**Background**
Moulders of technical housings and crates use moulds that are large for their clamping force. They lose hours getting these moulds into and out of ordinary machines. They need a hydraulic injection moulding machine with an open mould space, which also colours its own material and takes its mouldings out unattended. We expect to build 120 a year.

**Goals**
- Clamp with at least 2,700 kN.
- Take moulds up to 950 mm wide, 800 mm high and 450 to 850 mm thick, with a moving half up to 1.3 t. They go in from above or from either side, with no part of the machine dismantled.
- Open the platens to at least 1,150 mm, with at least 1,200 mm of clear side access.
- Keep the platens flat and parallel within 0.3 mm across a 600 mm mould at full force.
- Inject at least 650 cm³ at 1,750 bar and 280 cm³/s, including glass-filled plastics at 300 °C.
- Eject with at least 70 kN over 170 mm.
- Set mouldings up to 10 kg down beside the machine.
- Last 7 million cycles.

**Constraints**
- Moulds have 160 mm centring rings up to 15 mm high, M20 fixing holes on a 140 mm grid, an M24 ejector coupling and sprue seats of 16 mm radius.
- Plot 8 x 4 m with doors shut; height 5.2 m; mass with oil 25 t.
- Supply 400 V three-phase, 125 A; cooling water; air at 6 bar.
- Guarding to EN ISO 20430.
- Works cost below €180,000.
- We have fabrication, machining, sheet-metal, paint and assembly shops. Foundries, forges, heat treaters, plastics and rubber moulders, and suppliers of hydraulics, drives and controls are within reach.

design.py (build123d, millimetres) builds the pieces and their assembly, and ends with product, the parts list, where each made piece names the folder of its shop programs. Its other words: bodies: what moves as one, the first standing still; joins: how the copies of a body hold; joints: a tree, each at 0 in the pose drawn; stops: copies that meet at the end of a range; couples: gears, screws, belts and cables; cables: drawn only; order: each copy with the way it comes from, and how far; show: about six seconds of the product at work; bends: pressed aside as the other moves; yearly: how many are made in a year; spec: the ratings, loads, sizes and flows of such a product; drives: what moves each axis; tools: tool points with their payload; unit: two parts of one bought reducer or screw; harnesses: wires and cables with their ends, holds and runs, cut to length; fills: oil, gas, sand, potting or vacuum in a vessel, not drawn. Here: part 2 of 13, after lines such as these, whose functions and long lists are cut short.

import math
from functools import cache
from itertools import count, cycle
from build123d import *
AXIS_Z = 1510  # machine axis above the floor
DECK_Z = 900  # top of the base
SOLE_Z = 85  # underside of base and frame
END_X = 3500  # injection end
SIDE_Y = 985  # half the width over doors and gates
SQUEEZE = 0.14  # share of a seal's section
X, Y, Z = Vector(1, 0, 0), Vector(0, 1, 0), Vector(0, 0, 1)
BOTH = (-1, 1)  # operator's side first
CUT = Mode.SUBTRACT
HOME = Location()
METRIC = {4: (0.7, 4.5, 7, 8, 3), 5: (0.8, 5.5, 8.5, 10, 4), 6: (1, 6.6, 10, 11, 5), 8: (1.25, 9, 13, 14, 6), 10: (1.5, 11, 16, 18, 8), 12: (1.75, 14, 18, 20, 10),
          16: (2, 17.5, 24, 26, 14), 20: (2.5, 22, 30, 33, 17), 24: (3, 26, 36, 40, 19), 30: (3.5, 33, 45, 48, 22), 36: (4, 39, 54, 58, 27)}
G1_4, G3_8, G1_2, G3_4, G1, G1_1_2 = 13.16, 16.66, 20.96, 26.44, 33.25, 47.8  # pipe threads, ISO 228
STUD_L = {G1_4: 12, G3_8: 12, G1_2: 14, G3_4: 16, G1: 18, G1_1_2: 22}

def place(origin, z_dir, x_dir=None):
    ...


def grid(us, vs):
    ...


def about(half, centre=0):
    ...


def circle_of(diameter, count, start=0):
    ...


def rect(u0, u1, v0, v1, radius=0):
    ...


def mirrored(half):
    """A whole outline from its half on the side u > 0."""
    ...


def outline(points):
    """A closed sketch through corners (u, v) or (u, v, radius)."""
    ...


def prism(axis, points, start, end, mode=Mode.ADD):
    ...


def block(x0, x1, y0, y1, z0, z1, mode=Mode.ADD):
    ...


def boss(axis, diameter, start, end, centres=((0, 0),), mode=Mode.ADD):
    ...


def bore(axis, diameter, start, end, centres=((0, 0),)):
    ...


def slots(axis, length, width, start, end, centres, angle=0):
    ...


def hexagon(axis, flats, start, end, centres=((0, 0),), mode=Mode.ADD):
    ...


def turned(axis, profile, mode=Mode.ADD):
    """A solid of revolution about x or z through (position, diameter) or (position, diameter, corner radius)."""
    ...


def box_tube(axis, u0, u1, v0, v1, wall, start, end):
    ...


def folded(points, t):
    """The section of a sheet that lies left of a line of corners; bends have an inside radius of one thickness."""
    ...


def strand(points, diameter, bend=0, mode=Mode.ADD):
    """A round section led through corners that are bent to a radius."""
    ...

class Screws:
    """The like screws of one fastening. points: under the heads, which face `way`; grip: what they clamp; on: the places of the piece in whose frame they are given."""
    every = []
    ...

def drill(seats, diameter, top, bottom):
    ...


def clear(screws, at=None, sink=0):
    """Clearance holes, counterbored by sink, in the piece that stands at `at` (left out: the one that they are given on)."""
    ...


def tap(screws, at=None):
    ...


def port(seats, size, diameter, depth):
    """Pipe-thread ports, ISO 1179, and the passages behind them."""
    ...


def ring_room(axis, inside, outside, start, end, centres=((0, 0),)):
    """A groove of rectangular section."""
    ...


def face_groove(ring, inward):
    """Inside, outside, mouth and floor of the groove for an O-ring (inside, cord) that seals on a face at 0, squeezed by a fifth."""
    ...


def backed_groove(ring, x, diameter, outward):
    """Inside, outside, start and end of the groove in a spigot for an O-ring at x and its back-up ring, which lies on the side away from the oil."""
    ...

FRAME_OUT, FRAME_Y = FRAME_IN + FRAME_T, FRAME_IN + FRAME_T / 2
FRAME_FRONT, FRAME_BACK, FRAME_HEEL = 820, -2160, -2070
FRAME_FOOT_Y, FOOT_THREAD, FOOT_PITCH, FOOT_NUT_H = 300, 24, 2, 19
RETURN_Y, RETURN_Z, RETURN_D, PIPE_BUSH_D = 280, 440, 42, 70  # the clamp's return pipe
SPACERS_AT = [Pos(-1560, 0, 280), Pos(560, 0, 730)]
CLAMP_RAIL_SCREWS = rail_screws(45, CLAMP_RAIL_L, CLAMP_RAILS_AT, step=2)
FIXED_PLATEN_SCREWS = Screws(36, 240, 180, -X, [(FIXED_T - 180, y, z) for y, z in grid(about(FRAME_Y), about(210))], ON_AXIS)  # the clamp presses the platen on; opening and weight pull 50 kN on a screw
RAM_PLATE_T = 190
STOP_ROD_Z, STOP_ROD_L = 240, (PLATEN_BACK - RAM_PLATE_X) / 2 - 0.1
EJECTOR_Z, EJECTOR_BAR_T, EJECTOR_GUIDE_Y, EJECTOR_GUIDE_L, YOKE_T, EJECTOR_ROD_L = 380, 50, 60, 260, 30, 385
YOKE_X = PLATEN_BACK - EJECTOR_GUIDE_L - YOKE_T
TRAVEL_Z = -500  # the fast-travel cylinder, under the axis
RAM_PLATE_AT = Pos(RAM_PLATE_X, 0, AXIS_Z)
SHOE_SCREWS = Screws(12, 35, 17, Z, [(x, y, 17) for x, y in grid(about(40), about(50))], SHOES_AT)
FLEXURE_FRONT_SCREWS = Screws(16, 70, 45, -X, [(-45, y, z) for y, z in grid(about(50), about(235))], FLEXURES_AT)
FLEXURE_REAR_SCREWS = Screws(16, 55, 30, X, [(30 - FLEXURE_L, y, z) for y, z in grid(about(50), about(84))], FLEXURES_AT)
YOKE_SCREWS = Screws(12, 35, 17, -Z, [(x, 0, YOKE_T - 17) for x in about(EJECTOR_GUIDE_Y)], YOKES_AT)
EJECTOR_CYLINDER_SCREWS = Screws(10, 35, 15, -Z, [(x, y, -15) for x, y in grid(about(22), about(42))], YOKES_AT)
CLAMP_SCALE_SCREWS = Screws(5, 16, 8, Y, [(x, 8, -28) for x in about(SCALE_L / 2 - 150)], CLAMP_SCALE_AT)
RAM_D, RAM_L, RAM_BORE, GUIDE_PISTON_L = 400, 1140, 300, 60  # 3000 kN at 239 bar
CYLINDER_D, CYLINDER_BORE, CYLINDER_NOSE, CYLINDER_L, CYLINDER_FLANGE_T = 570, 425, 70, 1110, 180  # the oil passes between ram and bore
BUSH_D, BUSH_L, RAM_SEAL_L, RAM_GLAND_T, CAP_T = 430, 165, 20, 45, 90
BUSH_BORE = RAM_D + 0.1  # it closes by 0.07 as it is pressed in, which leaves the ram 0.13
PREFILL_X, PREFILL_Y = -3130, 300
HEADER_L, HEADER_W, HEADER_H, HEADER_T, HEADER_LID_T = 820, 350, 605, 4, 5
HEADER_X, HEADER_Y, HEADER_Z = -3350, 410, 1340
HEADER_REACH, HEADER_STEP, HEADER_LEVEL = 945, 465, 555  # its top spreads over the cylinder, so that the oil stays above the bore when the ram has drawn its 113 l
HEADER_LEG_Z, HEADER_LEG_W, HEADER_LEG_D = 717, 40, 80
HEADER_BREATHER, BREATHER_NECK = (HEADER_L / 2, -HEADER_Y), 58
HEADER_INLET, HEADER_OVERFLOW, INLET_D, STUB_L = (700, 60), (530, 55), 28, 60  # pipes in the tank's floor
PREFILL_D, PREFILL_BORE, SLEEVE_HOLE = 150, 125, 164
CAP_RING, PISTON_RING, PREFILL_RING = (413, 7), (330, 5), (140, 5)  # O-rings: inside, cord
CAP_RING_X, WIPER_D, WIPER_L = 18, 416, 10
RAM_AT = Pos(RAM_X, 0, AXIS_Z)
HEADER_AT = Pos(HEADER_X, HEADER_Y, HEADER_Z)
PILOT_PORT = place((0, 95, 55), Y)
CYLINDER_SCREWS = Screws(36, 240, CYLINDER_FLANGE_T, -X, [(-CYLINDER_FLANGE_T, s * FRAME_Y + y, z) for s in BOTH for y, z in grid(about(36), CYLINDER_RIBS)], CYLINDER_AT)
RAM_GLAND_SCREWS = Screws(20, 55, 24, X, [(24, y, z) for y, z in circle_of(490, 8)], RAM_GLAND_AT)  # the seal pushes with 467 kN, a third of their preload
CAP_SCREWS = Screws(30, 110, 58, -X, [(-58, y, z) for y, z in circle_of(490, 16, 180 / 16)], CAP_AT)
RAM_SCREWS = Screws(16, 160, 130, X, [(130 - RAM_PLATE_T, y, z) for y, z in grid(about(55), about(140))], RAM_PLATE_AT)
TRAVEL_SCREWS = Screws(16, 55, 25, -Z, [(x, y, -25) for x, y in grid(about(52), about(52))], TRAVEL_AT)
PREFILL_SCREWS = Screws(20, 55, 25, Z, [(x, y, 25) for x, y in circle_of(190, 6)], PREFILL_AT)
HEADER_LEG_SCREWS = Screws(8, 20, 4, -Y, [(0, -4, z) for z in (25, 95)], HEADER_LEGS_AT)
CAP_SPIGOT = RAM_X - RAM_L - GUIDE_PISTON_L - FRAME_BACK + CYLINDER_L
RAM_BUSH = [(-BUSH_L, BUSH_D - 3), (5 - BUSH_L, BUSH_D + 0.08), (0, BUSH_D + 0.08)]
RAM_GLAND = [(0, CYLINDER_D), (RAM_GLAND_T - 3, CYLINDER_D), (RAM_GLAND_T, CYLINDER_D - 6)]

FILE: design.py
RAM_GLAND_BORE = [(0, RAM_D + 0.5), (RAM_GLAND_T - WIPER_L, RAM_D + 0.5), (RAM_GLAND_T - WIPER_L, WIPER_D), (RAM_GLAND_T, WIPER_D)]
CYLINDER_CAP = [(-CAP_T, CYLINDER_D - 10), (5 - CAP_T, CYLINDER_D), (0, CYLINDER_D), (0, CYLINDER_BORE - 0.1), (CAP_SPIGOT - 3, CYLINDER_BORE - 0.1), (CAP_SPIGOT, CYLINDER_BORE - 3)]
CAP_GROOVE = backed_groove(CAP_RING, CAP_RING_X, CYLINDER_BORE, -1)
RAM = [(-RAM_L, RAM_D - 8), (12 - RAM_L, RAM_D - 0.1), (0, RAM_D - 0.1), (0, 119.95), (13, 119.95), (15, 116)]
RAM_THREAD_L = 60
RAM_HOLLOW = [(-RAM_L, RAM_BORE), (RAM_THREAD_L - RAM_L, RAM_BORE), (RAM_THREAD_L - RAM_L, RAM_BORE + 2), (-140, RAM_BORE + 2)]
GUIDE_PISTON = [(-GUIDE_PISTON_L, CYLINDER_BORE - 4), (5 - GUIDE_PISTON_L, CYLINDER_BORE - 0.15), (0, CYLINDER_BORE - 0.15), (0, RAM_BORE - 6), (8, RAM_BORE - 6), (8, RAM_BORE), (42, RAM_BORE), (45, RAM_BORE - 6)]
FLUTE_D, FLUTES = 85, circle_of(CYLINDER_BORE + 20, 8)
RAM_PLATE_TOP = 290
RAM_PLATE = mirrored([(90, TRAVEL_Z - 60, 30), (90, -RAM_PLATE_TOP, 30), (200, -RAM_PLATE_TOP, 20), (305, -170, 20), (305, 170, 20), (200, RAM_PLATE_TOP, 20)])


def make_ram_bush():
    with BuildPart() as bush:
        turned("x", RAM_BUSH)
        bore("x", BUSH_BORE, -BUSH_L, 0)
    return bush.part


def make_ring(inside, outside, width):
    """A seal or bearing ring along x."""
    with BuildPart() as ring:
        boss("x", outside, 0, width)
        bore("x", inside, 0, width)
    return ring.part


def make_piston_seal(inside, outside, width):
    """Its crown is drawn free."""
    with BuildPart() as seal:
        turned("x", [(0, outside), (0.4 * width, outside + SQUEEZE * (outside - inside)), (0.6 * width, outside + SQUEEZE * (outside - inside)), (width, outside)])
        bore("x", inside, 0, width)
    return seal.part


def make_u_cup(inside, outside, width):
    """A rod seal along x whose lips open toward +x; the inner lip is drawn free."""
    r, wall = inside / 2, (outside - inside) / 2
    section = [(0, r), (0.5 * width, r), (width, r - SQUEEZE * wall), (width, r + 0.3 * wall), (0.55 * width, r + wall / 2), (width, r + 0.7 * wall), (width, r + wall), (0, r + wall)]
    with BuildPart() as seal:
        revolve(Plane.XZ * outline(section), Axis.X)
    return seal.part


def make_ram_gland():
    with BuildPart() as gland:
        turned("x", RAM_GLAND)
        turned("x", RAM_GLAND_BORE, CUT)
        clear(RAM_GLAND_SCREWS, sink=RAM_GLAND_T)
    return gland.part


def make_wiper(rod, seat, width):
    """Its lip points to +x, and is drawn free."""
    r, wall = rod / 2, (seat - rod) / 2
    section = [(0, r + wall / 8), (0.8 * width, r + wall / 8), (1.4 * width, r - wall / 8), (1.4 * width, r + wall / 5), (width, r + wall / 2), (width, r + wall), (0, r + wall)]
    with BuildPart() as wiper:
        revolve(Plane.XZ * outline(section), Axis.X)
    return wiper.part


def make_cylinder_cap():
    with BuildPart() as cap:
        turned("x", CYLINDER_CAP)
        ring_room("x", *CAP_GROOVE)
        clear(CAP_SCREWS, sink=CAP_T)
    return cap.part


def make_ram():
    with BuildPart() as ram:
        turned("x", RAM)
        turned("x", RAM_HOLLOW, CUT)
        tap(RAM_SCREWS, RAM_AT)
    return ram.part


def make_guide_piston():  # shuts the hollow ram and carries its tail in the bore
    with BuildPart() as piston:
        turned("x", GUIDE_PISTON)
        ring_room("x", *face_groove(PISTON_RING, -1))
        bore("x", FLUTE_D, -GUIDE_PISTON_L, 0, FLUTES)  # the oil passes through them
        bore("x", 16, -GUIDE_PISTON_L, 30 - GUIDE_PISTON_L, circle_of(240, 2))  # for the fitting bar and eye bolts
    return piston.part


def make_ram_plate():
    with BuildPart() as plate:
        prism("x", RAM_PLATE, -RAM_PLATE_T, 0)
        bore("x", 120, -RAM_PLATE_T, 18 - RAM_PLATE_T)
        bore("x", 90, -RAM_PLATE_T, 0, [(0, -EJECTOR_Z)])
        bore("x", 36, -RAM_PLATE_T, 70 - RAM_PLATE_T, [(0, TRAVEL_Z)])
        bore("x", 24, -45, 0, [(0, STOP_ROD_Z)])
        bore("z", 24, RAM_PLATE_TOP - 45, RAM_PLATE_TOP, grid([-RAM_PLATE_T / 2], about(130)))  # for eye bolts
        clear(RAM_SCREWS, sink=RAM_PLATE_T)
        tap(FLEXURE_REAR_SCREWS, RAM_PLATE_AT)
    return plate.part


def make_prefill_valve():  # its poppet is shut; the window faces the tank's floor
    with BuildPart() as valve:
        turned("z", [(0, 235), (25, 235), (25, PREFILL_D), (280, PREFILL_D, 10)])
        boss("y", 26, 0, PILOT_PORT.position.Y, [(0, PILOT_PORT.position.Z)])
        bore("z", PREFILL_BORE, 0, 20)
        ring_room("z", 40, PREFILL_BORE, 32, 265)
        bore("y", 115, 22, PREFILL_D, [(0, 195)])
        port([PILOT_PORT], G1_4, 5, 26)
        ring_room("z", *face_groove(PREFILL_RING, 1))
        clear(PREFILL_SCREWS)
    return valve.part


def make_tank_sleeve():
    with BuildPart() as sleeve:
        turned("z", [(-4, SLEEVE_HOLE + 12), (0, SLEEVE_HOLE + 12), (0, SLEEVE_HOLE), (HEADER_T, SLEEVE_HOLE), (HEADER_T, SLEEVE_HOLE + 5), (12, SLEEVE_HOLE - 4)])
        turned("z", [(-4, PREFILL_D + 2), (0, PREFILL_D - 2), (HEADER_T, PREFILL_D - 2), (12, PREFILL_D)], CUT)
    return sleeve.part


def make_pipe(diameter, wall, length):
    with BuildPart() as pipe:
        boss("z", diameter, 0, length)
        bore("z", diameter - 2 * wall, 0, length)
    return pipe.part


INLET_PIPE, OVERFLOW_PIPE = (INLET_D, 2, STUB_L + 100), (RETURN_D, 2, STUB_L + HEADER_LEVEL)  # the overflow keeps 220 l in the tank


def make_header_tank_shell():
    with BuildPart() as shell:
        prism("x", folded([(-HEADER_REACH, HEADER_H), (-HEADER_REACH, HEADER_STEP), (0, HEADER_STEP), (0, 0), (HEADER_W, 0)], HEADER_T), 0, HEADER_L)
        bore("y", SLEEVE_HOLE, 0, HEADER_T, [(PREFILL_X - HEADER_X, AXIS_Z - HEADER_Z)])
        for diameter, centre in ((INLET_D, HEADER_INLET), (RETURN_D, HEADER_OVERFLOW)):
            bore("z", diameter + 0.4, 0, HEADER_T, [centre])
    return shell.part


def make_header_tank_end():
    top = HEADER_H + HEADER_LID_T
    with BuildPart() as end:
        prism("x", [(0, 0, 2 * HEADER_T), (HEADER_W, 0), (HEADER_W, top, 2 * HEADER_LID_T), (-HEADER_REACH, top), (-HEADER_REACH, HEADER_STEP, 2 * HEADER_T), (0, HEADER_STEP, HEADER_T)], 0, HEADER_T)
    return end.part


def make_header_tank_lid():  # folded down as the tank's back
    with BuildPart() as lid:
        prism("x", folded([(HEADER_W, HEADER_T - HEADER_H), (HEADER_W, HEADER_LID_T), (-HEADER_REACH, HEADER_LID_T)], HEADER_LID_T), 0, HEADER_L)
        bore("z", G1_1_2, 0, HEADER_LID_T, [HEADER_BREATHER])
    return lid.part


def make_header_tank_leg():
    with BuildPart() as leg:
        box_tube("z", *about(HEADER_LEG_W / 2), -HEADER_LEG_D, 0, 4, 0, HEADER_Z + HEADER_STEP - HEADER_LEG_Z)
        clear(HEADER_LEG_SCREWS, sink=HEADER_LEG_D)
    return leg.part


# ---------------------------------------------------------------- Base with oil tank

FLOOR_T, TOP_T, WALL_T, HEAD_PLATE_T, SKIN_T = 15, 12, 8, 20, 2
FLOOR_Z, UNDER_DECK = SOLE_Z + FLOOR_T, DECK_Z - TOP_T
BASE_X0, BASE_X1 = FRAME_FRONT + HEAD_PLATE_T, END_X - SKIN_T
FRONT_WALL_Y, REAR_WALL_Y = -632, 376  # their faces toward the tank
REAR_WALL_T, END_WALL_T = 12, 25  # for the manifold's M12 threads, and for blind ones under the clean-out gasket
BAY_Y = REAR_WALL_Y + REAR_WALL_T  # the pump bay begins here
BULKHEAD_X, END_FRAME_X = (1880, 3240), 3455
CABINET_X = 230
HOOD_Y, HOOD_Z, BAY_RAIL_Z, BAY_TUBE = 618, 1040, 998, 40
LEDGE_W, LEDGE_T, LEDGE_SLOT = 40, 10, 10  # the slots in the cabinet's roof and floor lie under the screws' heads
EYE_X, EYE_Y, EYE_T, EYE_W = 3385, 565, 20, 130
EYE_GUSSET_X, EYE_GUSSET_W, EYE_GUSSET_H, EYE_GUSSET_TOE = EYE_X - 35, 220, 500, 30
BASE_FEET = [(1345, -500), (1000, 850), (1760, -500), (2400, 880), (3370, -340), (3370, 320)]
PUMP_X, PUMP_Y, PUMP_H, BELL_L, PUMP_W, PUMP_PORT_Z = (1900, 2850), 700, 200, 200, 150, 150  # motor flanges
SUCTION = [(x + BELL_L + PUMP_PORT_Z, FLOOR_Z + PUMP_H) for x in PUMP_X]
BREATHER = (2620, 348)
TILE_L, TILE_W, TILE_T, TREAD_PITCH, TREAD_L, TREAD_W, TREAD_H = 832, 655, 2.5, 36, 26, 3, 1.2
TILE_X, TILE_Y = 985, -958

TILES_AT = [Pos(TILE_X + k * (TILE_L + 1), TILE_Y, DECK_Z) for k in range(3)]
EYE_OPENING = (*about(EYE_W / 2 + 12, EYE_X - TILES_AT[2].position.X), *about(EYE_T / 2 + 12, -EYE_Y - TILE_Y), 4)
LEDGES_AT = [Pos(0, FRONT_WALL_Y - WALL_T, z) for z in (SOLE_Z + SKIN_T, DECK_Z - SKIN_T - LEDGE_T)]
BULKHEADS_AT = [Pos(x, 0, 0) for x in BULKHEAD_X]
GASKET_T, CLEAN_OUT_D, CLEAN_OUT_RIM = 2, 350, 440
CLEAN_OUT_AT = Pos(BULKHEAD_X[1] + END_WALL_T + 0.85 * GASKET_T, -130, 450)
DRAIN_AT = place((BULKHEAD_X[1] + END_WALL_T, 60, FLOOR_Z + 32), X, Y)
BASE_SCREWS = Screws(20, 55, HEAD_PLATE_T, X, [(BASE_X0, y, z) for y, z in grid(about(FRAME_Y), (220, 500, 780))])
CLEAN_OUT_SCREWS = Screws(8, 20, WALL_T + 0.85 * GASKET_T, X, [(WALL_T, y, z) for y, z in circle_of(400, 8)], CLEAN_OUT_AT)
LEDGE_HOLES = grid((300, 900, 2100, 3250), [FRONT_WALL_Y - WALL_T - 25])
ROOF_SCREWS = Screws(6, 12, SKIN_T, Z, [(x, y, DECK_Z) for x, y in LEDGE_HOLES[:2]], head="Button")
DECK_SCREWS = Screws(6, 12, SKIN_T + TILE_T, Z, [(x, y, DECK_Z + TILE_T) for x, y in grid([TILE_X + 92 + k * (TILE_L + 1) for k in range(3)], [LEDGE_HOLES[0][1]])], head="Button")
CABINET_FLOOR_SCREWS = Screws(6, 12, SKIN_T, -Z, [(x, y, SOLE_Z) for x, y in LEDGE_HOLES], head="Button")
TILE_SCREWS = Screws(5, 8, TILE_T, Z, [(x, y, TILE_T) for x, y in grid((20, TILE_L - 20), (40, TILE_W - 94))], TILES_AT, "Button")


def make_base_floor():
    with BuildPart() as plate:
        block(BASE_X0, BASE_X1, FRONT_WALL_Y, SIDE_Y - SKIN_T, SOLE_Z, FLOOR_Z)
        bore("z", FOOT_THREAD, SOLE_Z, FLOOR_Z, BASE_FEET)
        for screws in (END_COVER_SCREWS, WATER_PANEL_SCREWS, BAY_PANEL_SCREWS, BELL_SCREWS):
            tap(screws, HOME)
    return plate.part


def make_base_head_plate():
    top = HOOD_Z - 2 * SKIN_T
    with BuildPart() as plate:
        prism("x", [(FRONT_WALL_Y, SOLE_Z), (SIDE_Y, SOLE_Z), (SIDE_Y, top), (HOOD_Y, top), (HOOD_Y, DECK_Z), (FRONT_WALL_Y, DECK_Z)], FRAME_FRONT, BASE_X0)
        prism("x", rect(600, 850, 500, 780, 40), FRAME_FRONT, BASE_X0, CUT)  # for the lines to the clamp
        prism("x", rect(545, 700, 125, 215, 30), FRAME_FRONT, BASE_X0, CUT)  # for the mould's water
        prism("x", rect(*about(LANES * LANE / 2, FRAME_TRAY_Y), TRAY_Z - 15, TRAY_Z + 55, 20), FRAME_FRONT, BASE_X0, CUT)  # for the clamp's cables
        bore("x", PIPE_BUSH_D, FRAME_FRONT, BASE_X0, [(RETURN_Y, RETURN_Z)])
        clear(BASE_SCREWS)
    return plate.part


def make_base_front_wall():
    with BuildPart() as wall:
        block(CABINET_X, BASE_X1 - 25, FRONT_WALL_Y - WALL_T, FRONT_WALL_Y, SOLE_Z, DECK_Z)
        for entry in (CLAMP_ENTRY, PUMP_ENTRY, INJECTION_ENTRY):
            entry.cut()
        tap(EARTH_SCREW)
    return wall.part


def make_base_rear_wall():
    with BuildPart() as wall:
        block(BASE_X0, END_FRAME_X + WALL_T, REAR_WALL_Y, BAY_Y, FLOOR_Z, UNDER_DECK)
        prism("y", rect(890, 1240, 130, 830, 30), REAR_WALL_Y, BAY_Y, CUT)
        bore("y", 52, REAR_WALL_Y, BAY_Y, SUCTION)
        drill([FILTER_AT], RETURN_D - 4, 0, -REAR_WALL_T)
        drill([LEVEL_GAUGE_AT * Pos(0, y) for y in about(OIL_LEVEL_GAUGE_C / 2)], OIL_LEVEL_GAUGE_BOLT, 0, -REAR_WALL_T)
        for screws in (MANIFOLD_SCREWS, COOLER_SCREWS, FILTER_SCREWS):
            tap(screws, HOME)
        tap_mounts(TIE_MOUNTS_AT[8:9])
    return wall.part


def bulkhead(thickness=WALL_T):
    block(0, thickness, FRONT_WALL_Y, REAR_WALL_Y, FLOOR_Z, UNDER_DECK)


def make_tank_front_wall():
    with BuildPart() as wall:
        bulkhead()
        bore("x", RETURN_D - 4, 0, WALL_T, [(RETURN_Y, RETURN_Z)])
    return wall.part


def make_tank_end_wall():
    with BuildPart() as wall:
        bulkhead(END_WALL_T)
        bore("x", CLEAN_OUT_D, 0, END_WALL_T, [(CLEAN_OUT_AT.position.Y, CLEAN_OUT_AT.position.Z)])
        drill([BULKHEADS_AT[1].inverse() * DRAIN_AT], G1, 0, -END_WALL_T)
        tap(CLEAN_OUT_SCREWS, BULKHEADS_AT[1])
    return wall.part


def make_base_web():  # the tank's baffle, and the end frame
    with BuildPart() as web:
        bulkhead()
        prism("x", rect(-420, 160, 190, 720, 60), 0, WALL_T, CUT)
    return web.part


def make_clean_out_cover():
    with BuildPart() as cover:
        boss("x", CLEAN_OUT_RIM, 0, WALL_T)
        clear(CLEAN_OUT_SCREWS)
    return cover.part


def make_clean_out_gasket():  # drawn free
    with BuildPart() as gasket:
        boss("x", CLEAN_OUT_RIM, -GASKET_T, 0)
        bore("x", CLEAN_OUT_D, -GASKET_T, 0)
        drill(CLEAN_OUT_SCREWS.seats, METRIC[8][1], 0, -WALL_T - GASKET_T)
    return gasket.part


def make_screw_plug(size):  # DIN 908 with a captive seal
    with BuildPart() as plug:
        turned("z", [(-STUD_L[size], size - 2), (1 - STUD_L[size], size), (0, size), (0, round(size + 6)), (5, round(size + 6))])
        hexagon("z", round(size / 2), -6, 5, mode=CUT)
    return plug.part


def make_base_top():
    with BuildPart() as plate:
        block(BASE_X0, BASE_X1, FRONT_WALL_Y, HOOD_Y, UNDER_DECK, DECK_Z)
        bore("z", G1_1_2, UNDER_DECK, DECK_Z, [BREATHER])
        prism("z", rect(1400, 1950, 410, 578, 20), UNDER_DECK, DECK_Z, CUT)  # for the lines to the injection unit
        prism("z", rect(DECK_RISER_X - 50, DECK_RISER_X + 120, 295, REAR_WALL_Y - 2, 10), UNDER_DECK, DECK_Z, CUT)  # for its cables
        for screws in (END_COVER_SCREWS, WATER_PANEL_SCREWS, TILE_SCREWS, HOOD_SCREWS, BED_SCREWS, CARRIAGE_CHAIN.screws):
            tap(screws, HOME)
    return plate.part


def make_cabinet_ledge():
    with BuildPart() as ledge:
        block(CABINET_X + 20, END_FRAME_X - 100, -LEDGE_W, 0, 0, LEDGE_T)
        tap(CABINET_FLOOR_SCREWS, LEDGES_AT[0])
        tap(DECK_SCREWS, LEDGES_AT[1])
    return ledge.part


def make_lifting_eye():
    with BuildPart() as eye:
        prism("y", mirrored([(EYE_W / 2, 0), (EYE_W / 2 - 8, 100, 58)]), *about(EYE_T / 2))
        bore("y", 56, *about(EYE_T / 2), [(0, 46)])
    return eye.part


def make_eye_gusset():  # carries the rear eye's 36 kN from the overhanging deck into the wall
    with BuildPart() as gusset:
        prism("x", [(0, 0), (EYE_GUSSET_W, 0), (EYE_GUSSET_W, -EYE_GUSSET_TOE), (EYE_GUSSET_TOE, -EYE_GUSSET_H), (0, -EYE_GUSSET_H)], 0, EYE_T)
    return gusset.part


def make_breather():  # both tanks breathe the ram's 113 l at each stroke
    with BuildPart() as breather:
        turned("z", [(-18, G1_1_2), (0, G1_1_2), (0, BREATHER_NECK), (50, BREATHER_NECK), (50, 100), (150, 100, 15)])
        bore("z", 40, -18, 60)
    return breather.part


def lozenges(openings):
    """Their places (x, y, angle) on a tread plate: crosswise in turn, clear of screws and openings."""
    holes = [(s.position.X, s.position.Y) for s in TILE_SCREWS.seats + DECK_SCREWS.seen_from(TILES_AT[0])]
    columns, rows = int(TILE_L // TREAD_PITCH), int(TILE_W // TREAD_PITCH)
    spots = [(TILE_L / 2 + (i - (columns - 1) / 2) * TREAD_PITCH, TILE_W / 2 + (j - (rows - 1) / 2) * TREAD_PITCH, 45 + 90 * ((i + j) % 2)) for i, j in grid(range(columns), range(rows))]
    return [(x, y, a) for x, y, a in spots if all(math.dist((x, y), h) > 28 for h in holes) and not any(x0 - 16 < x < x1 + 16 and y0 - 16 < y < y1 + 16 for x0, x1, y0, y1, _ in openings)]


@cache
def tread_row(places, front, back):
    """A strip of tread plate with one row of lozenges at places (x, angle)."""
    spots = [Pos(x, 0) * Rot(0, 0, a) for x, a in places]
    with BuildPart(mode=Mode.PRIVATE) as lozenge:
        Box(TREAD_L + 2 * TREAD_H, TREAD_W + 2 * TREAD_H, 2 * TREAD_H)
        chamfer(lozenge.edges().group_by(Axis.Z)[-1], TREAD_H)
    with BuildPart(mode=Mode.PRIVATE) as row:
        block(0, TILE_L, front, back, 0, TILE_T)
        with Locations(*[Pos(0, 0, TILE_T) * spot for spot in spots]):
            add(lozenge.part, clean=False)
        with Locations(*spots):
            add(lozenge.part, clean=False, mode=CUT)
    return row.part


def tread_tile(openings=()):
    spots, rows = lozenges(openings), []
    holes = [(METRIC[screws.size][1], seat) for screws, at in ((TILE_SCREWS, None), (DECK_SCREWS, TILES_AT[0])) for seat in screws.seen_from(at)]
    middles = sorted({y for _, y, _ in spots})
    edges = [0, *[y + TREAD_PITCH / 2 for y in middles[:-1]], TILE_W]
    for middle, front, back in zip(middles, edges, edges[1:]):
        with BuildPart(mode=Mode.PRIVATE) as row:
            add(Pos(0, middle) * tread_row(tuple((x, a) for x, y, a in spots if y == middle), front - middle, back - middle), clean=False)
            for diameter, seat in holes:
                if front - diameter / 2 < seat.position.Y < back + diameter / 2:
                    drill([seat], diameter, 0, -TILE_T)
            for x0, x1, y0, y1, radius in openings:
                if y0 < back and y1 > front:
                    prism("z", rect(x0, x1, y0, y1, radius), 0, TILE_T, CUT)
        rows.append(row.part)
    add(rows)


def make_tread_plate():
    with BuildPart() as plate:
        tread_tile()
    return plate.part


def make_end_tread_plate():
    with BuildPart() as plate:
        tread_tile([EYE_OPENING])
    return plate.part


# ---------------------------------------------------------------- End and rear panels

EDGE = 20  # folded edges of panels and doors
COVER_Y0, COVER_Y1 = -643, 388
BAY_PANEL_L, HOOD_L = 876, 1316
HANDLE_Y, HANDLE_Z, HANDLE_L = -100, 822, 290
WATER_PORTS = [(470, 700), (470, 632), (455, 268), (455, 196)]
PIPE_D, PIPE_Z, PIPE_END = 32, 35, 3770
EDGE_SCREW_Z = (SOLE_Z + FLOOR_T / 2, DECK_Z - TOP_T / 2)

BAY_PANELS_AT = [Pos(BASE_X0 + 2 + k * (BAY_PANEL_L + 3), SIDE_Y, 0) for k in range(3)]
HOODS_AT = [Pos(BASE_X0 + 2 + k * (HOOD_L + 2), 0, 0) for k in range(2)]
HANDLE_AT = place((END_X, HANDLE_Y, HANDLE_Z), X, Y)
SOCKET_BOX_AT = Pos(3300, SIDE_Y, 265)
SOCKET_BOX_INLET = place((85, 0, 110), -Y)
BAY_PANEL_PORT = BAY_PANELS_AT[2].inverse() * SOCKET_BOX_AT * place(SOCKET_BOX_INLET.position, Y)
END_COVER_SCREWS = Screws(6, 12, SKIN_T, X, [(END_X, y, z) for y, z in grid((COVER_Y0 + 62, COVER_Y1 - 62), EDGE_SCREW_Z)], head="Button")
WATER_PANEL_SCREWS = Screws(6, 12, SKIN_T, X, [(END_X, y, z) for y, z in [*grid((440, 560), EDGE_SCREW_Z), (920, EDGE_SCREW_Z[0])]], head="Button")
BAY_PANEL_SCREWS = Screws(6, 12, SKIN_T, Y, [(x, 0, z) for x, z in grid((80, BAY_PANEL_L - 80), (EDGE_SCREW_Z[0], BAY_RAIL_Z - BAY_TUBE / 2))], BAY_PANELS_AT, "Button")
HOOD_SCREWS = Screws(6, 12, SKIN_T, Z, [(x, HOOD_Y - 20, DECK_Z + SKIN_T) for x in (200, HOOD_L - 200)], HOODS_AT, "Button")
HANDLE_SCREWS = Screws(8, 20, SKIN_T, -Z, [(x, 0, -SKIN_T) for x in about(HANDLE_L / 2)], HANDLE_AT)
SOCKET_BOX_SCREWS = Screws(6, 12, SKIN_T, -Y, [(x, -SKIN_T, z) for x, z in grid((30, 140), (60, 600))], SOCKET_BOX_AT, "Button")


def make_end_cover():
    with BuildPart() as cover:
        prism("z", folded([(END_X - EDGE, COVER_Y0), (END_X, COVER_Y0), (END_X, COVER_Y1), (END_X - EDGE, COVER_Y1)], SKIN_T), FLOOR_Z + 2, UNDER_DECK - 2)
        block(BASE_X1, END_X, COVER_Y0 + 4.5, COVER_Y1 - 4.5, SOLE_Z, DECK_Z)
        slots("x", 34, 6.6, BASE_X1, END_X, [(s.position.Y, s.position.Z) for s in END_COVER_SCREWS.seats], 90)
        clear(HANDLE_SCREWS, HOME)
    return cover.part


def make_bow_handle():
    half = HANDLE_L / 2
    with BuildPart() as handle:
        prism("x", [(-16, 0), (-16, 52, 10), (62, 66, 9), (62, 40, 9), (16, 28, 8), (16, 0)], *about(half + 18))
        prism("z", mirrored([(half - 16, -16), (half - 22, 34, 10)]), 0, 66, CUT)
        tap(HANDLE_SCREWS)
    return handle.part


def make_water_panel():
    y0, y1 = COVER_Y1 + 3, SIDE_Y - 4.5
    with BuildPart() as panel:
        prism("x", [(y0, SOLE_Z), (y1, SOLE_Z), (y1, HOOD_Z - 4.5), (HOOD_Y, HOOD_Z - 4.5), (HOOD_Y, DECK_Z), (y0, DECK_Z)], BASE_X1, END_X)
        prism("z", folded([(END_X, y1 - 10), (END_X, SIDE_Y), (END_X - EDGE, SIDE_Y)], SKIN_T), FLOOR_Z + 2, HOOD_Z - 4.5)
        prism("y", folded([(END_X, HOOD_Z - 15), (END_X, HOOD_Z), (END_X - EDGE, HOOD_Z)], SKIN_T), HOOD_Y, y1)
        slots("x", 34, 6.6, BASE_X1, END_X, [(s.position.Y, s.position.Z) for s in WATER_PANEL_SCREWS.seats], 90)
        bore("x", 34, BASE_X1, END_X, WATER_PORTS)
        bore("x", 40, BASE_X1, END_X, SPARE_PORTS)
        bore("x", 8, BASE_X1, END_X, [(435, 500), (435, 471)])
        slots("x", 280, 26, BASE_X1, END_X, [(632, 690)], 90)
        slots("x", 160, 64, BASE_X1, END_X, [(585, 252)], 90)
    return panel.part


SPARE_PORTS = [(460, 411), (460, 343)]
WATER_PORTS_AT = [place((END_X, y, z), X) for y, z in WATER_PORTS]


def make_hole_plug(hole, lugs=False):
    with BuildPart() as plug:
        turned("z", [(-7, hole - 2), (-SKIN_T - 0.1, hole + 1), (-SKIN_T - 0.1, hole), (0, hole), (0, hole + 6), (2, hole + 4)])
        if lugs:
            boss("z", 10, 0, 1.5, grid(about(hole / 2 + 3), [0]))
        bore("z", hole - 3, -7, 0)
    return plug.part


def make_water_union():
    with BuildPart() as union:
        hexagon("z", 46, 0, 18)
        boss("z", 33.25, -30, 0)  # G1 male
        turned("z", [(-30, 24), (4, 24), (4, PIPE_D), (18, PIPE_D)], CUT)
    return union.part


def make_panel_nut(size, flats, high):
    with BuildPart() as nut:
        hexagon("z", flats, -high, 0)
        bore("z", size, -high, 0)
    return nut.part


def make_water_pipe(port, corners):
    """From its union through corners (x, y), down to the floor, and away along it."""
    y, z = WATER_PORTS[port]
    way = [Vector(p) for p in [(END_X + 4, y, z), *[(*c, z) for c in corners], (*corners[-1], PIPE_Z), (PIPE_END, corners[-1][1], PIPE_Z)]]
    with BuildPart() as pipe:
        sockets = [way[0]]
        for before, corner, after in zip(way, way[1:], way[2:]):
            sockets += [corner + (end - corner).normalized() * 32 for end in (before, after)]
            strand([sockets[-2], corner, sockets[-1]], PIPE_D + 11, 23)
        for start, end in zip(sockets[::2], [*sockets[1::2], way[-1]]):
            strand([start, end], PIPE_D)
    return pipe.part


def make_bay_post():
    with BuildPart() as post:
        box_tube("z", *about(BAY_TUBE / 2), -BAY_TUBE, 0, 4, 0, BAY_RAIL_Z - BAY_TUBE - FLOOR_Z)
    return post.part


def make_bay_rail():
    with BuildPart() as rail:
        box_tube("x", SIDE_Y - SKIN_T - BAY_TUBE, SIDE_Y - SKIN_T, BAY_RAIL_Z - BAY_TUBE, BAY_RAIL_Z, 4, BASE_X0, END_X - EDGE - 4)
        tap(BAY_PANEL_SCREWS, HOME)
    return rail.part


def make_bay_panel():  # any of the three takes the socket box
    with BuildPart() as panel:
        prism("z", folded([(BAY_PANEL_L, -EDGE), (BAY_PANEL_L, 0), (0, 0), (0, -EDGE)], SKIN_T), FLOOR_Z + 2, BAY_RAIL_Z - BAY_TUBE - 2)
        block(4.5, BAY_PANEL_L - 4.5, -SKIN_T, 0, SOLE_Z, BAY_RAIL_Z - 2)
        slots("y", 200, 6, -SKIN_T, 0, grid((170, 560), range(700, 900, 20)))
        clear(BAY_PANEL_SCREWS)
        clear(SOCKET_BOX_SCREWS, BAY_PANELS_AT[2])
        drill([BAY_PANEL_PORT], 40, 0, -SKIN_T)
    return panel.part


def make_bay_hood():
    with BuildPart() as hood:
        prism("x", folded([(SIDE_Y - EDGE, BAY_RAIL_Z), (SIDE_Y, BAY_RAIL_Z), (SIDE_Y, HOOD_Z), (HOOD_Y, HOOD_Z), (HOOD_Y, DECK_Z + SKIN_T), (HOOD_Y - 35, DECK_Z + SKIN_T)], SKIN_T), 0, HOOD_L)
        clear(HOOD_SCREWS)
    return hood.part


def make_socket_box():
    with BuildPart() as box:
        prism("y", rect(0, 255, 0, 665, 14), 0, 110)
        prism("y", rect(3, 252, 3, 662, 14), 110, 170)
        boss("y", 75, 170, 205, grid((70, 185), (110, 260)))
        for z in range(25, 640, 78):  # ribbed back
            block(185, 235, 0, 3, z, z + 70, CUT)
        bore("y", 14, 0, 20, grid([244], (40, 332, 625)))  # for wall screws
        for z in (385, 560):  # for hanging lugs
            block(212, 228, 0, 12, z, z + 40, CUT)
        ring_room("x", 28, 32, 254, 255, grid([55], (70, 105, 205, 345, 380)))  # knock-outs
        tap(SOCKET_BOX_SCREWS)
    return box.part

# ---------------------------------------------------------------- Pump bay

PUMP_SETS_AT = [place((x, PUMP_Y, FLOOR_Z + PUMP_H), X, Y) for x in PUMP_X]  # z along the shaft, y up
PUMPS_AT = [at * Pos(0, 0, BELL_L) for at in PUMP_SETS_AT]
MANIFOLD_T, MANIFOLD_L, MANIFOLD_H, PRESSURE_Z, PUMP_INLET_Z, TANK_Z, CHECK_X = 130, 340, 230, 77, 25, -68, 80
MANIFOLD_AT = Pos(1450, BAY_Y, 690)
PUMP_MOTOR_W, PUMP_MOTOR_L, PUMP_MOTOR_SPIGOT = 264, 480, 250
PUMP_MOTOR_SOCKETS = [place((-35, PUMP_MOTOR_W / 2 + 28, z), -X) for z in (-325, -275)]  # encoder, power
PUMP_PORT = place((0, PUMP_W / 2, PUMP_PORT_Z), Y)
PUMP_INLETS = [place((-s * CHECK_X, MANIFOLD_T, PUMP_INLET_Z), Y) for s in BOTH]
PRESSURE_PORTS = [place((s * MANIFOLD_L / 2, MANIFOLD_T / 2, PRESSURE_Z), s * X) for s in BOTH]  # to the clamp, to the injection unit
TANK_PORTS = [place((95, MANIFOLD_T, TANK_Z), Y), place((MANIFOLD_L / 2, MANIFOLD_T / 2, TANK_Z), X)]  # to the cooler, from the injection unit
CHECK_SEATS = [Pos(x, MANIFOLD_T / 2, MANIFOLD_H / 2) for x in about(CHECK_X)]
SENSOR_PORT, RELIEF_SEAT = Pos(0, MANIFOLD_T / 2, MANIFOLD_H / 2), place((0, MANIFOLD_T / 2, -MANIFOLD_H / 2), -Z)
CHECK_CAVITY, RELIEF_CAVITY = (36, 23, 32, 64), (48, 25, 42, 84)  # thread (pitch 2) and its depth, nose bore and its depth
SUCTION_D, SPIGOT_L, COUPLING_L = 60.3, 45, 76
SUCTION_PIPE = (SUCTION_D, 4, PUMP_Y - PUMP_W / 2 - SPIGOT_L - 4 - BAY_Y)
SET_SCREW_Z = (90, 165)
TRANSMITTER_SOCKET, COIL_PLUG_X = Pos(0, 0, 52), 85
COOLER_AT = place((2900, BAY_Y, 760), Y, Z)
COOLER_OIL, COOLER_WATER = ([Pos(x, y, 170) for y in about(259.5)] for x in about(46))  # oil out, in; water in, out
FILTER_AT = place((1980, BAY_Y, 800), Y, -X)
FILTER_PORT, PLUG_RING = Pos(0, 0, 135), (105, 4)  # one size of O-ring seals the filter's flange and the piston tubes' ends
FILTER_RING_AT = FILTER_AT * Pos(0, 0, 0.4 * PLUG_RING[1])
LEVEL_GAUGE_AT = place((2380, BAY_Y, 560), Y, -X)
LEVEL_GAUGE_SOCKET = Pos(0, -100, 50)  # of its float switch and thermometer, at the lowest level that the pumps may draw from
WATER_VALVE_AT, WATER_VALVE_PORT, WATER_VALVE_PLUG = COOLER_AT * COOLER_WATER[0], Pos(0, 0, 90), place((0, -60, 20), -Z)
DOWN_PIPE_WAY, DOWN_PIPE_R, DOWN_PIPE_WALL = [(0, 0, 0), (0, -600, 0), (0, -600, -540)], 125, 3  # it ends under the oil, away from the suction
BELL_SCREWS = Screws(12, 35, 22, Y, [(x, 22 - PUMP_H, z) for x, z in grid(about(160), (75, BELL_L - 40))], PUMP_SETS_AT)
PUMP_MOTOR_SCREWS = Screws(16, 55, 24, -Z, [(x, y, -24) for x, y in circle_of(300, 4, 45)], PUMP_SETS_AT)
PUMP_SCREWS = Screws(16, 55, 20, Z, [(x, 0, 20) for x in about(90.5)], PUMPS_AT)  # SAE C, two holes
MANIFOLD_SCREWS = Screws(12, 120, 108, Y, [(x, 108, z) for x, z in grid(about(145), (-22, 40))], MANIFOLD_AT)
COOLER_SCREWS = Screws(8, 20, 10, Z, [(x, y, 10) for x, y in grid(about(60), about(328))], COOLER_AT)
FILTER_SCREWS = Screws(8, 20, 10, Z, [(x, 0, 10) for x in about(68)], FILTER_AT)


def make_bell_housing():
    with BuildPart() as bell:
        turned("z", [(0, 350), (42, 350), (57, 230), (BELL_L, 230)])
        block(-90, 90, -PUMP_H, -60, 20, BELL_L - 20)
        block(-180, 180, -PUMP_H, 22 - PUMP_H, 15, BELL_L - 15)
        turned("z", [(0, PUMP_MOTOR_SPIGOT + 0.1), (6, PUMP_MOTOR_SPIGOT + 0.1), (6, 180), (BELL_L - 35, 180), (BELL_L - 35, 127.1), (BELL_L, 127.1)], CUT)
        bore("y", 10, 0, 135, grid([0], SET_SCREW_Z))  # for the set screws and their key; too small for a finger
        clear(BELL_SCREWS)
        tap(PUMP_MOTOR_SCREWS)
        tap(PUMP_SCREWS, PUMP_SETS_AT[0])
    return bell.part


def make_pump_motor_case():
    half, flange = PUMP_MOTOR_W / 2, PUMP_MOTOR_SCREWS.grip
    with BuildPart() as case:
        prism("z", rect(-half, half, -half, half, 12), -flange, 0)
        prism("z", mirrored([(38, -half), (half, -38), (half, 38), (38, half)]), -PUMP_MOTOR_L, -flange)
        boss("z", 90, -PUMP_MOTOR_L - 30, -PUMP_MOTOR_L)
        boss("z", PUMP_MOTOR_SPIGOT, 0, 5)
        block(-35, 35, half, half + 55, -345, -245)
        bore("z", 55.1, -300, 5)
        clear(PUMP_MOTOR_SCREWS)
    return case.part


def make_shaft(diameter, start, end, key, key_l=None):
    """A unit's shaft with its key."""
    with BuildPart() as shaft:
        boss("z", diameter, start, end)
        block(*about(key / 2), 0, diameter / 2 + key / 4, *sorted((end, end + math.copysign(key_l or diameter, start - end))))
    return shaft.part


def keyed_bore(diameter, key, start, end):  # H7: the hub is pushed on by hand, and a set screw on the key holds it
    bore("z", diameter, start, end)
    block(*about(key / 2), 0, diameter / 2 + key / 4 + 0.3, start, end, CUT)


def make_pump_coupling():
    with BuildPart() as coupling:
        boss("z", 105, 60, 188)
        keyed_bore(55, 16, 60, 120)
        keyed_bore(31.75, 7.94, 140, 188)
        bore("y", 8, 0, 55, grid([0], SET_SCREW_Z))
    return coupling.part


SET_SCREW_L = 16
SET_SCREWS_AT = [at * place((0, shaft / 2 + key / 4 + SET_SCREW_L, z), Y) for at in PUMP_SETS_AT for (shaft, key), z in zip(((55, 16), (31.75, 7.94)), SET_SCREW_Z)]


def make_set_screw(size, length):  # ISO 4026; it bears on the key
    with BuildPart() as screw:
        turned("z", [(-length, size - 2 * METRIC[size][0]), (METRIC[size][0] - length, size), (0, size)])
        hexagon("z", size / 2, -0.6 * size, 0, mode=CUT)
    return screw.part


def make_pump_case():
    with BuildPart() as case:
        prism("z", mirrored([(40, -80, 30), (125, 0, 18), (40, 80, 30)]), 0, 20)
        boss("z", 127, -10, 0)
        boss("z", 140, 20, 90)
        prism("z", rect(*about(PUMP_W / 2), *about(PUMP_W / 2), 35), 90, 220)
        bore("z", 31.85, -10, 150)
        boss("x", SUCTION_D, -PUMP_W / 2 - SPIGOT_L, -40, [(0, PUMP_PORT_Z)])
        bore("x", 52, -PUMP_W / 2 - SPIGOT_L, -40, [(0, PUMP_PORT_Z)])
        port([PUMP_PORT], G1, 25, 40)
        clear(PUMP_SCREWS)
    return case.part


def make_suction_coupling():  # a slit steel band with a rubber sleeve, drawn shut by its own two bolts
    with BuildPart() as coupling:
        boss("y", 82, *about(COUPLING_L / 2))
        boss("y", 16, *about(COUPLING_L / 2 - 4), grid(about(18), [42]))
        boss("x", 8, -34, 34, grid(about(18), [45]))
        bore("y", SUCTION_D, *about(COUPLING_L / 2))
    return coupling.part


def cavity(seats, sizes, reach):
    """For a screw-in valve: a gallery meets its side, and a drilling goes on from its nose."""
    size, threaded, nose, depth = sizes
    for diameter, floor in ((size, threaded), (nose, depth), (22, reach)):
        drill(seats, diameter, 0, -floor)


def cartridge(sizes, flats, high):
    size, threaded, nose, depth = sizes
    turned("z", [(2 - depth, nose - 2), (3 - depth, nose - 0.04), (11 - depth, nose - 0.04), (11 - depth, nose - 8), (6 - threaded, nose - 8), (6 - threaded, size), (0, size)])
    hexagon("z", flats, 0, high)


def make_check_valve():
    depth = CHECK_CAVITY[3]
    with BuildPart() as valve:
        cartridge(CHECK_CAVITY, 41, 22)
        bore("z", 19, -depth, -28)
        bore("x", 16, -20, 20, [(0, PRESSURE_Z - MANIFOLD_H / 2)])
    return valve.part


def make_relief_valve():
    depth = RELIEF_CAVITY[3]
    with BuildPart() as valve:
        cartridge(RELIEF_CAVITY, 55, 25)
        turned("z", [(25, 32), (58, 32), (58, 10), (80, 10)])
        hexagon("z", 17, 58, 66)  # the adjuster's lock nut
        bore("z", 26, -depth, 12 - depth)
    return valve.part


def make_pressure_transmitter(size=G1_2, flats=27):
    with BuildPart() as transmitter:
        turned("z", [(-STUD_L[size], size), (0, size), (0, 21), (40, 21), (40, 12), (52, 12)])
        hexagon("z", flats, 0, 9)
    return transmitter.part


def make_main_manifold():  # each pump feeds the pressure gallery through a check valve; the relief valve spills into the tank gallery
    with BuildPart() as manifold:
        block(*about(MANIFOLD_L / 2), 0, MANIFOLD_T, *about(MANIFOLD_H / 2))
        port(PRESSURE_PORTS, G1, 25, MANIFOLD_L / 2)
        port(PUMP_INLETS, G1, 25, MANIFOLD_T / 2 + 13)
        port(TANK_PORTS[:1], G1_1_2, 34, MANIFOLD_T / 2)
        port(TANK_PORTS[1:], G1_1_2, 38, MANIFOLD_L / 2)
        port([SENSOR_PORT], G1_2, 6, MANIFOLD_H / 2 - PRESSURE_Z)
        cavity(CHECK_SEATS, CHECK_CAVITY, MANIFOLD_H / 2 - PUMP_INLET_Z)
        cavity([RELIEF_SEAT], RELIEF_CAVITY, MANIFOLD_H / 2 + PRESSURE_Z)
        drill([SENSOR_PORT * Pos(0, -40)], 10, 0, -20)  # for an eye bolt
        clear(MANIFOLD_SCREWS, sink=MANIFOLD_T)
    return manifold.part


def make_directional_valve():
    with BuildPart() as valve:
        block(-46, 46, -35, 35, 0, 68)
        boss("x", 63, -148, 148, [(0, 35)])
        for x in about(COIL_PLUG_X):
            block(*about(15, x), -15, 15, 60, 103)
        clear(VALVE_SCREWS, sink=40)
    return valve.part


def make_safety_valve():  # a coil at one end, the spool's position switch at the other
    with BuildPart() as valve:
        block(-46, 46, -35, 35, 0, 68)
        boss("x", 63, -148, 0, [(0, 35)])
        block(*about(15, -COIL_PLUG_X), -15, 15, 60, 103)
        prism("x", rect(*about(22), *about(22, 35), 5), 0, 120)
        clear(VALVE_SCREWS, sink=40)
    return valve.part


def make_oil_cooler():
    with BuildPart() as cooler:
        block(-80, 80, -345, 345, 0, COOLER_SCREWS.grip)
        prism("z", rect(-95.5, 95.5, -308, 308, 35), COOLER_SCREWS.grip, 130)
        for seats, size in ((COOLER_OIL, G1_1_2), (COOLER_WATER, G1)):
            boss("z", round(size + 12), 130, seats[0].position.Z, [tuple(seat.position)[:2] for seat in seats])
            port(seats, size, round(size - 9), 150)
            bore("y", 50, *[seat.position.Y for seat in seats], [(seats[0].position.X, 68)])  # the channels between its plates, as one
        clear(COOLER_SCREWS)
    return cooler.part


def make_water_valve():  # the controller opens it when the oil passes 45 C
    length = WATER_VALVE_PORT.position.Z
    with BuildPart() as valve:
        boss("z", G1, -STUD_L[G1], 0)
        hexagon("z", 46, 0, length)
        prism("y", rect(*about(30), *about(30, length / 2), 8), -35, -15)
        prism("y", rect(*about(20), WATER_VALVE_PLUG.position.Z, 65, 5), -80, -35)
        port([WATER_VALVE_PORT], G1, 24, 2 * length)
    return valve.part


def make_oil_filter():  # its outlet is flanged to the tank's wall
    with BuildPart() as housing:
        prism("z", rect(*about(80), *about(62), 30), 0, FILTER_SCREWS.grip)
        block(-55, 55, -35, 35, 10, FILTER_PORT.position.Z)
        boss("y", 105, -300, -35, [(0, 75)])
        hexagon("y", 30, -315, -300, [(0, 75)])
        port([FILTER_PORT], G1_1_2, 38, FILTER_PORT.position.Z)
        ring_room("z", *face_groove(PLUG_RING, 1))
        clear(FILTER_SCREWS)
    return housing.part


def make_down_pipe():
    with BuildPart() as pipe:
        strand(DOWN_PIPE_WAY, RETURN_D, DOWN_PIPE_R)
        strand(DOWN_PIPE_WAY, RETURN_D - 2 * DOWN_PIPE_WALL, DOWN_PIPE_R, CUT)
    return pipe.part


OIL_LEVEL_GAUGE_C = 254  # bolts apart
OIL_LEVEL_GAUGE_L = 286  # length
OIL_LEVEL_GAUGE_W = 35  # width
OIL_LEVEL_GAUGE_T = 22  # depth off the wall
OIL_LEVEL_GAUGE_BOLT = 12  # bolt thread
OIL_LEVEL_GAUGE_BL = 21  # bolt length behind the seat


def make_oil_level_gauge_gauge():
    with BuildPart() as gauge:
        Box(OIL_LEVEL_GAUGE_W, OIL_LEVEL_GAUGE_L, OIL_LEVEL_GAUGE_T - 5, align=(Align.CENTER, Align.CENTER, Align.MIN))
        fillet(gauge.edges().filter_by(Axis.Z), 8)
        with Locations((0, 0, OIL_LEVEL_GAUGE_T - 5)):
            Box(OIL_LEVEL_GAUGE_W * 0.5, OIL_LEVEL_GAUGE_C - 26, 4, mode=Mode.SUBTRACT)  # window
        with Locations((0, OIL_LEVEL_GAUGE_C / 2, 0), (0, -OIL_LEVEL_GAUGE_C / 2, 0)):
            Cylinder(OIL_LEVEL_GAUGE_BOLT / 2, OIL_LEVEL_GAUGE_BL, align=(Align.CENTER, Align.CENTER, Align.MAX))
        with BuildSketch(Plane.XY.offset(OIL_LEVEL_GAUGE_T - 5)):
            with Locations((0, OIL_LEVEL_GAUGE_C / 2), (0, -OIL_LEVEL_GAUGE_C / 2)):
                RegularPolygon(OIL_LEVEL_GAUGE_BOLT * 0.75, 6, major_radius=False)
        extrude(amount=5)
        boss("z", 12, 0, LEVEL_GAUGE_SOCKET.position.Z, [(0, LEVEL_GAUGE_SOCKET.position.Y)])
    return gauge.part


# ---------------------------------------------------------------- Valves and lines of the clamp
# Oil reaches the clamp manifold's pressure gallery only through the safety valve, which a gate's switch or its sensor drops. Travel, force and ejector valves and the core pulls draw on it.
# The force valve feeds the ram through the holding valve, or pilots the prefill valve open. The clamp's return fills the header tank, and runs over from there to the main tank.

CLAMP_MANIFOLD_L, CLAMP_MANIFOLD_H, WORK_X, WORK_Y = 470, 220, 8, 100  # WORK_X, WORK_Y: the drillings to a valve's A and B
STATIONS = {"safety": 150, "travel": 50, "force": -50, "ejector": -150}
GALLERIES, CROSS_RING = {"P": (40, 8), "T": (68, -30)}, (28, 3)
NG10_PORTS = {"P": (0, 16.7), "A": (-10.3, 1.6), "T": (-23.8, -9.5), "B": (10.3, 1.6)}
WORK_SIZES = {("safety", "B"): G1, ("travel", "A"): G3_4, ("travel", "B"): G3_4, ("force", "A"): G3_4, ("force", "B"): G1_4, ("ejector", "A"): G3_8, ("ejector", "B"): G3_8}
WORK_PORTS = {(name, side): place((STATIONS[name] + WORK_X, WORK_Y, s * CLAMP_MANIFOLD_H / 2), s * Z) for name, side in WORK_SIZES for s in [BOTH["AB".index(side)]]}
CLAMP_TANK_PORT = place((-CLAMP_MANIFOLD_L / 2, *GALLERIES["T"]), -X)
CORE_PITCH, HOSE_BLOCK_W, LOOP_Y, LOOP_R = 50, 50, 170, 200  # LOOP_Y, LOOP_R: the ejector's two rolling hoses
FEED_Y, FEED_Z, CLIP_T = FRAME_OUT + 19, 645, 3  # the clamp's feed hose along the frame
DISTRIBUTOR_L, NIPPLE_Y, NIPPLE_Z = 380, 45, 155
CIRCUITS = [(k - 2.5) * 55 for k in range(6)]  # five for the mould; the last cools the feed throat
DISTRIBUTOR_PORTS = [place((DISTRIBUTOR_L / 2, NIPPLE_Y, z), X) for z in about(95)]  # supply, return

CLAMP_MANIFOLD_AT = Pos(-1665, FRAME_OUT, 440)
VALVES_AT = [CLAMP_MANIFOLD_AT * place((x, MANIFOLD_T, 0), Y, Z) for x in STATIONS.values()]
CORE_BANK_AT = CLAMP_MANIFOLD_AT * Pos(CLAMP_MANIFOLD_L / 2, 0, 0)
GALLERY_RINGS_AT = [CORE_BANK_AT * place((0.4 * CROSS_RING[1], y, z), X) for y, z in GALLERIES.values()]
HOSE_BLOCK_AT = Pos(SPACERS_AT[0].position.X - HOSE_BLOCK_W / 2, 0, AXIS_Z - EJECTOR_Z - 2 * LOOP_R)
HOSE_BLOCK_INLETS, HOSE_BLOCK_OUTLETS = ([place(way * (HOSE_BLOCK_W / 2) + Vector(x, y), way) for y in about(LOOP_Y)] for way, x in ((-Z, 6), (-X, 0)))
LINK_STUBS = [Vector(YOKE_X - 70, y, AXIS_Z - EJECTOR_Z) for y in about(LOOP_Y)]
HOSE_CLIPS_AT = [Pos(x, FEED_Y, FEED_Z) for x in (250, -650)]
DISTRIBUTOR_AT = Pos(-200, FRAME_OUT, 420)
INLET_PIPE_AT, OVERFLOW_PIPE_AT = (HEADER_AT * Pos(*centre, -STUB_L) for centre in (HEADER_INLET, HEADER_OVERFLOW))
TANK_UNION_AT, RETURN_PIPE_AT = place((BULKHEAD_X[0], RETURN_Y, RETURN_Z), -X), place((-2100, RETURN_Y, RETURN_Z), X)
RETURN_PIPE = (RETURN_D, 2, BULKHEAD_X[0] - 30 - RETURN_PIPE_AT.position.X)
CLAMP_MANIFOLD_SCREWS = Screws(12, 120, 102, Y, [(x, 102, z) for x, z in grid(about(210), about(85))], CLAMP_MANIFOLD_AT)
VALVE_SCREWS = Screws(6, 40, 30, Z, [(x, y, 30) for x, y in grid(about(27), about(23))], VALVES_AT)  # NG10 subplate
CORE_BANK_SCREWS = Screws(12, 120, 2 * CORE_PITCH, X, [(2 * CORE_PITCH, 45, z) for z in about(58)], CORE_BANK_AT)
HOSE_BLOCK_SCREWS = Screws(16, 70, HOSE_BLOCK_W, -X, [(-HOSE_BLOCK_W / 2, y, 0) for y in about(110)], HOSE_BLOCK_AT)
HOSE_CLIP_SCREWS = Screws(8, 20, CLIP_T, Y, [(0, FRAME_OUT - FEED_Y + CLIP_T, -38)], HOSE_CLIPS_AT)
DISTRIBUTOR_SCREWS = Screws(8, 20, 6, Y, [(x, 6, 0) for x in about(DISTRIBUTOR_L / 2 - 15)], DISTRIBUTOR_AT)
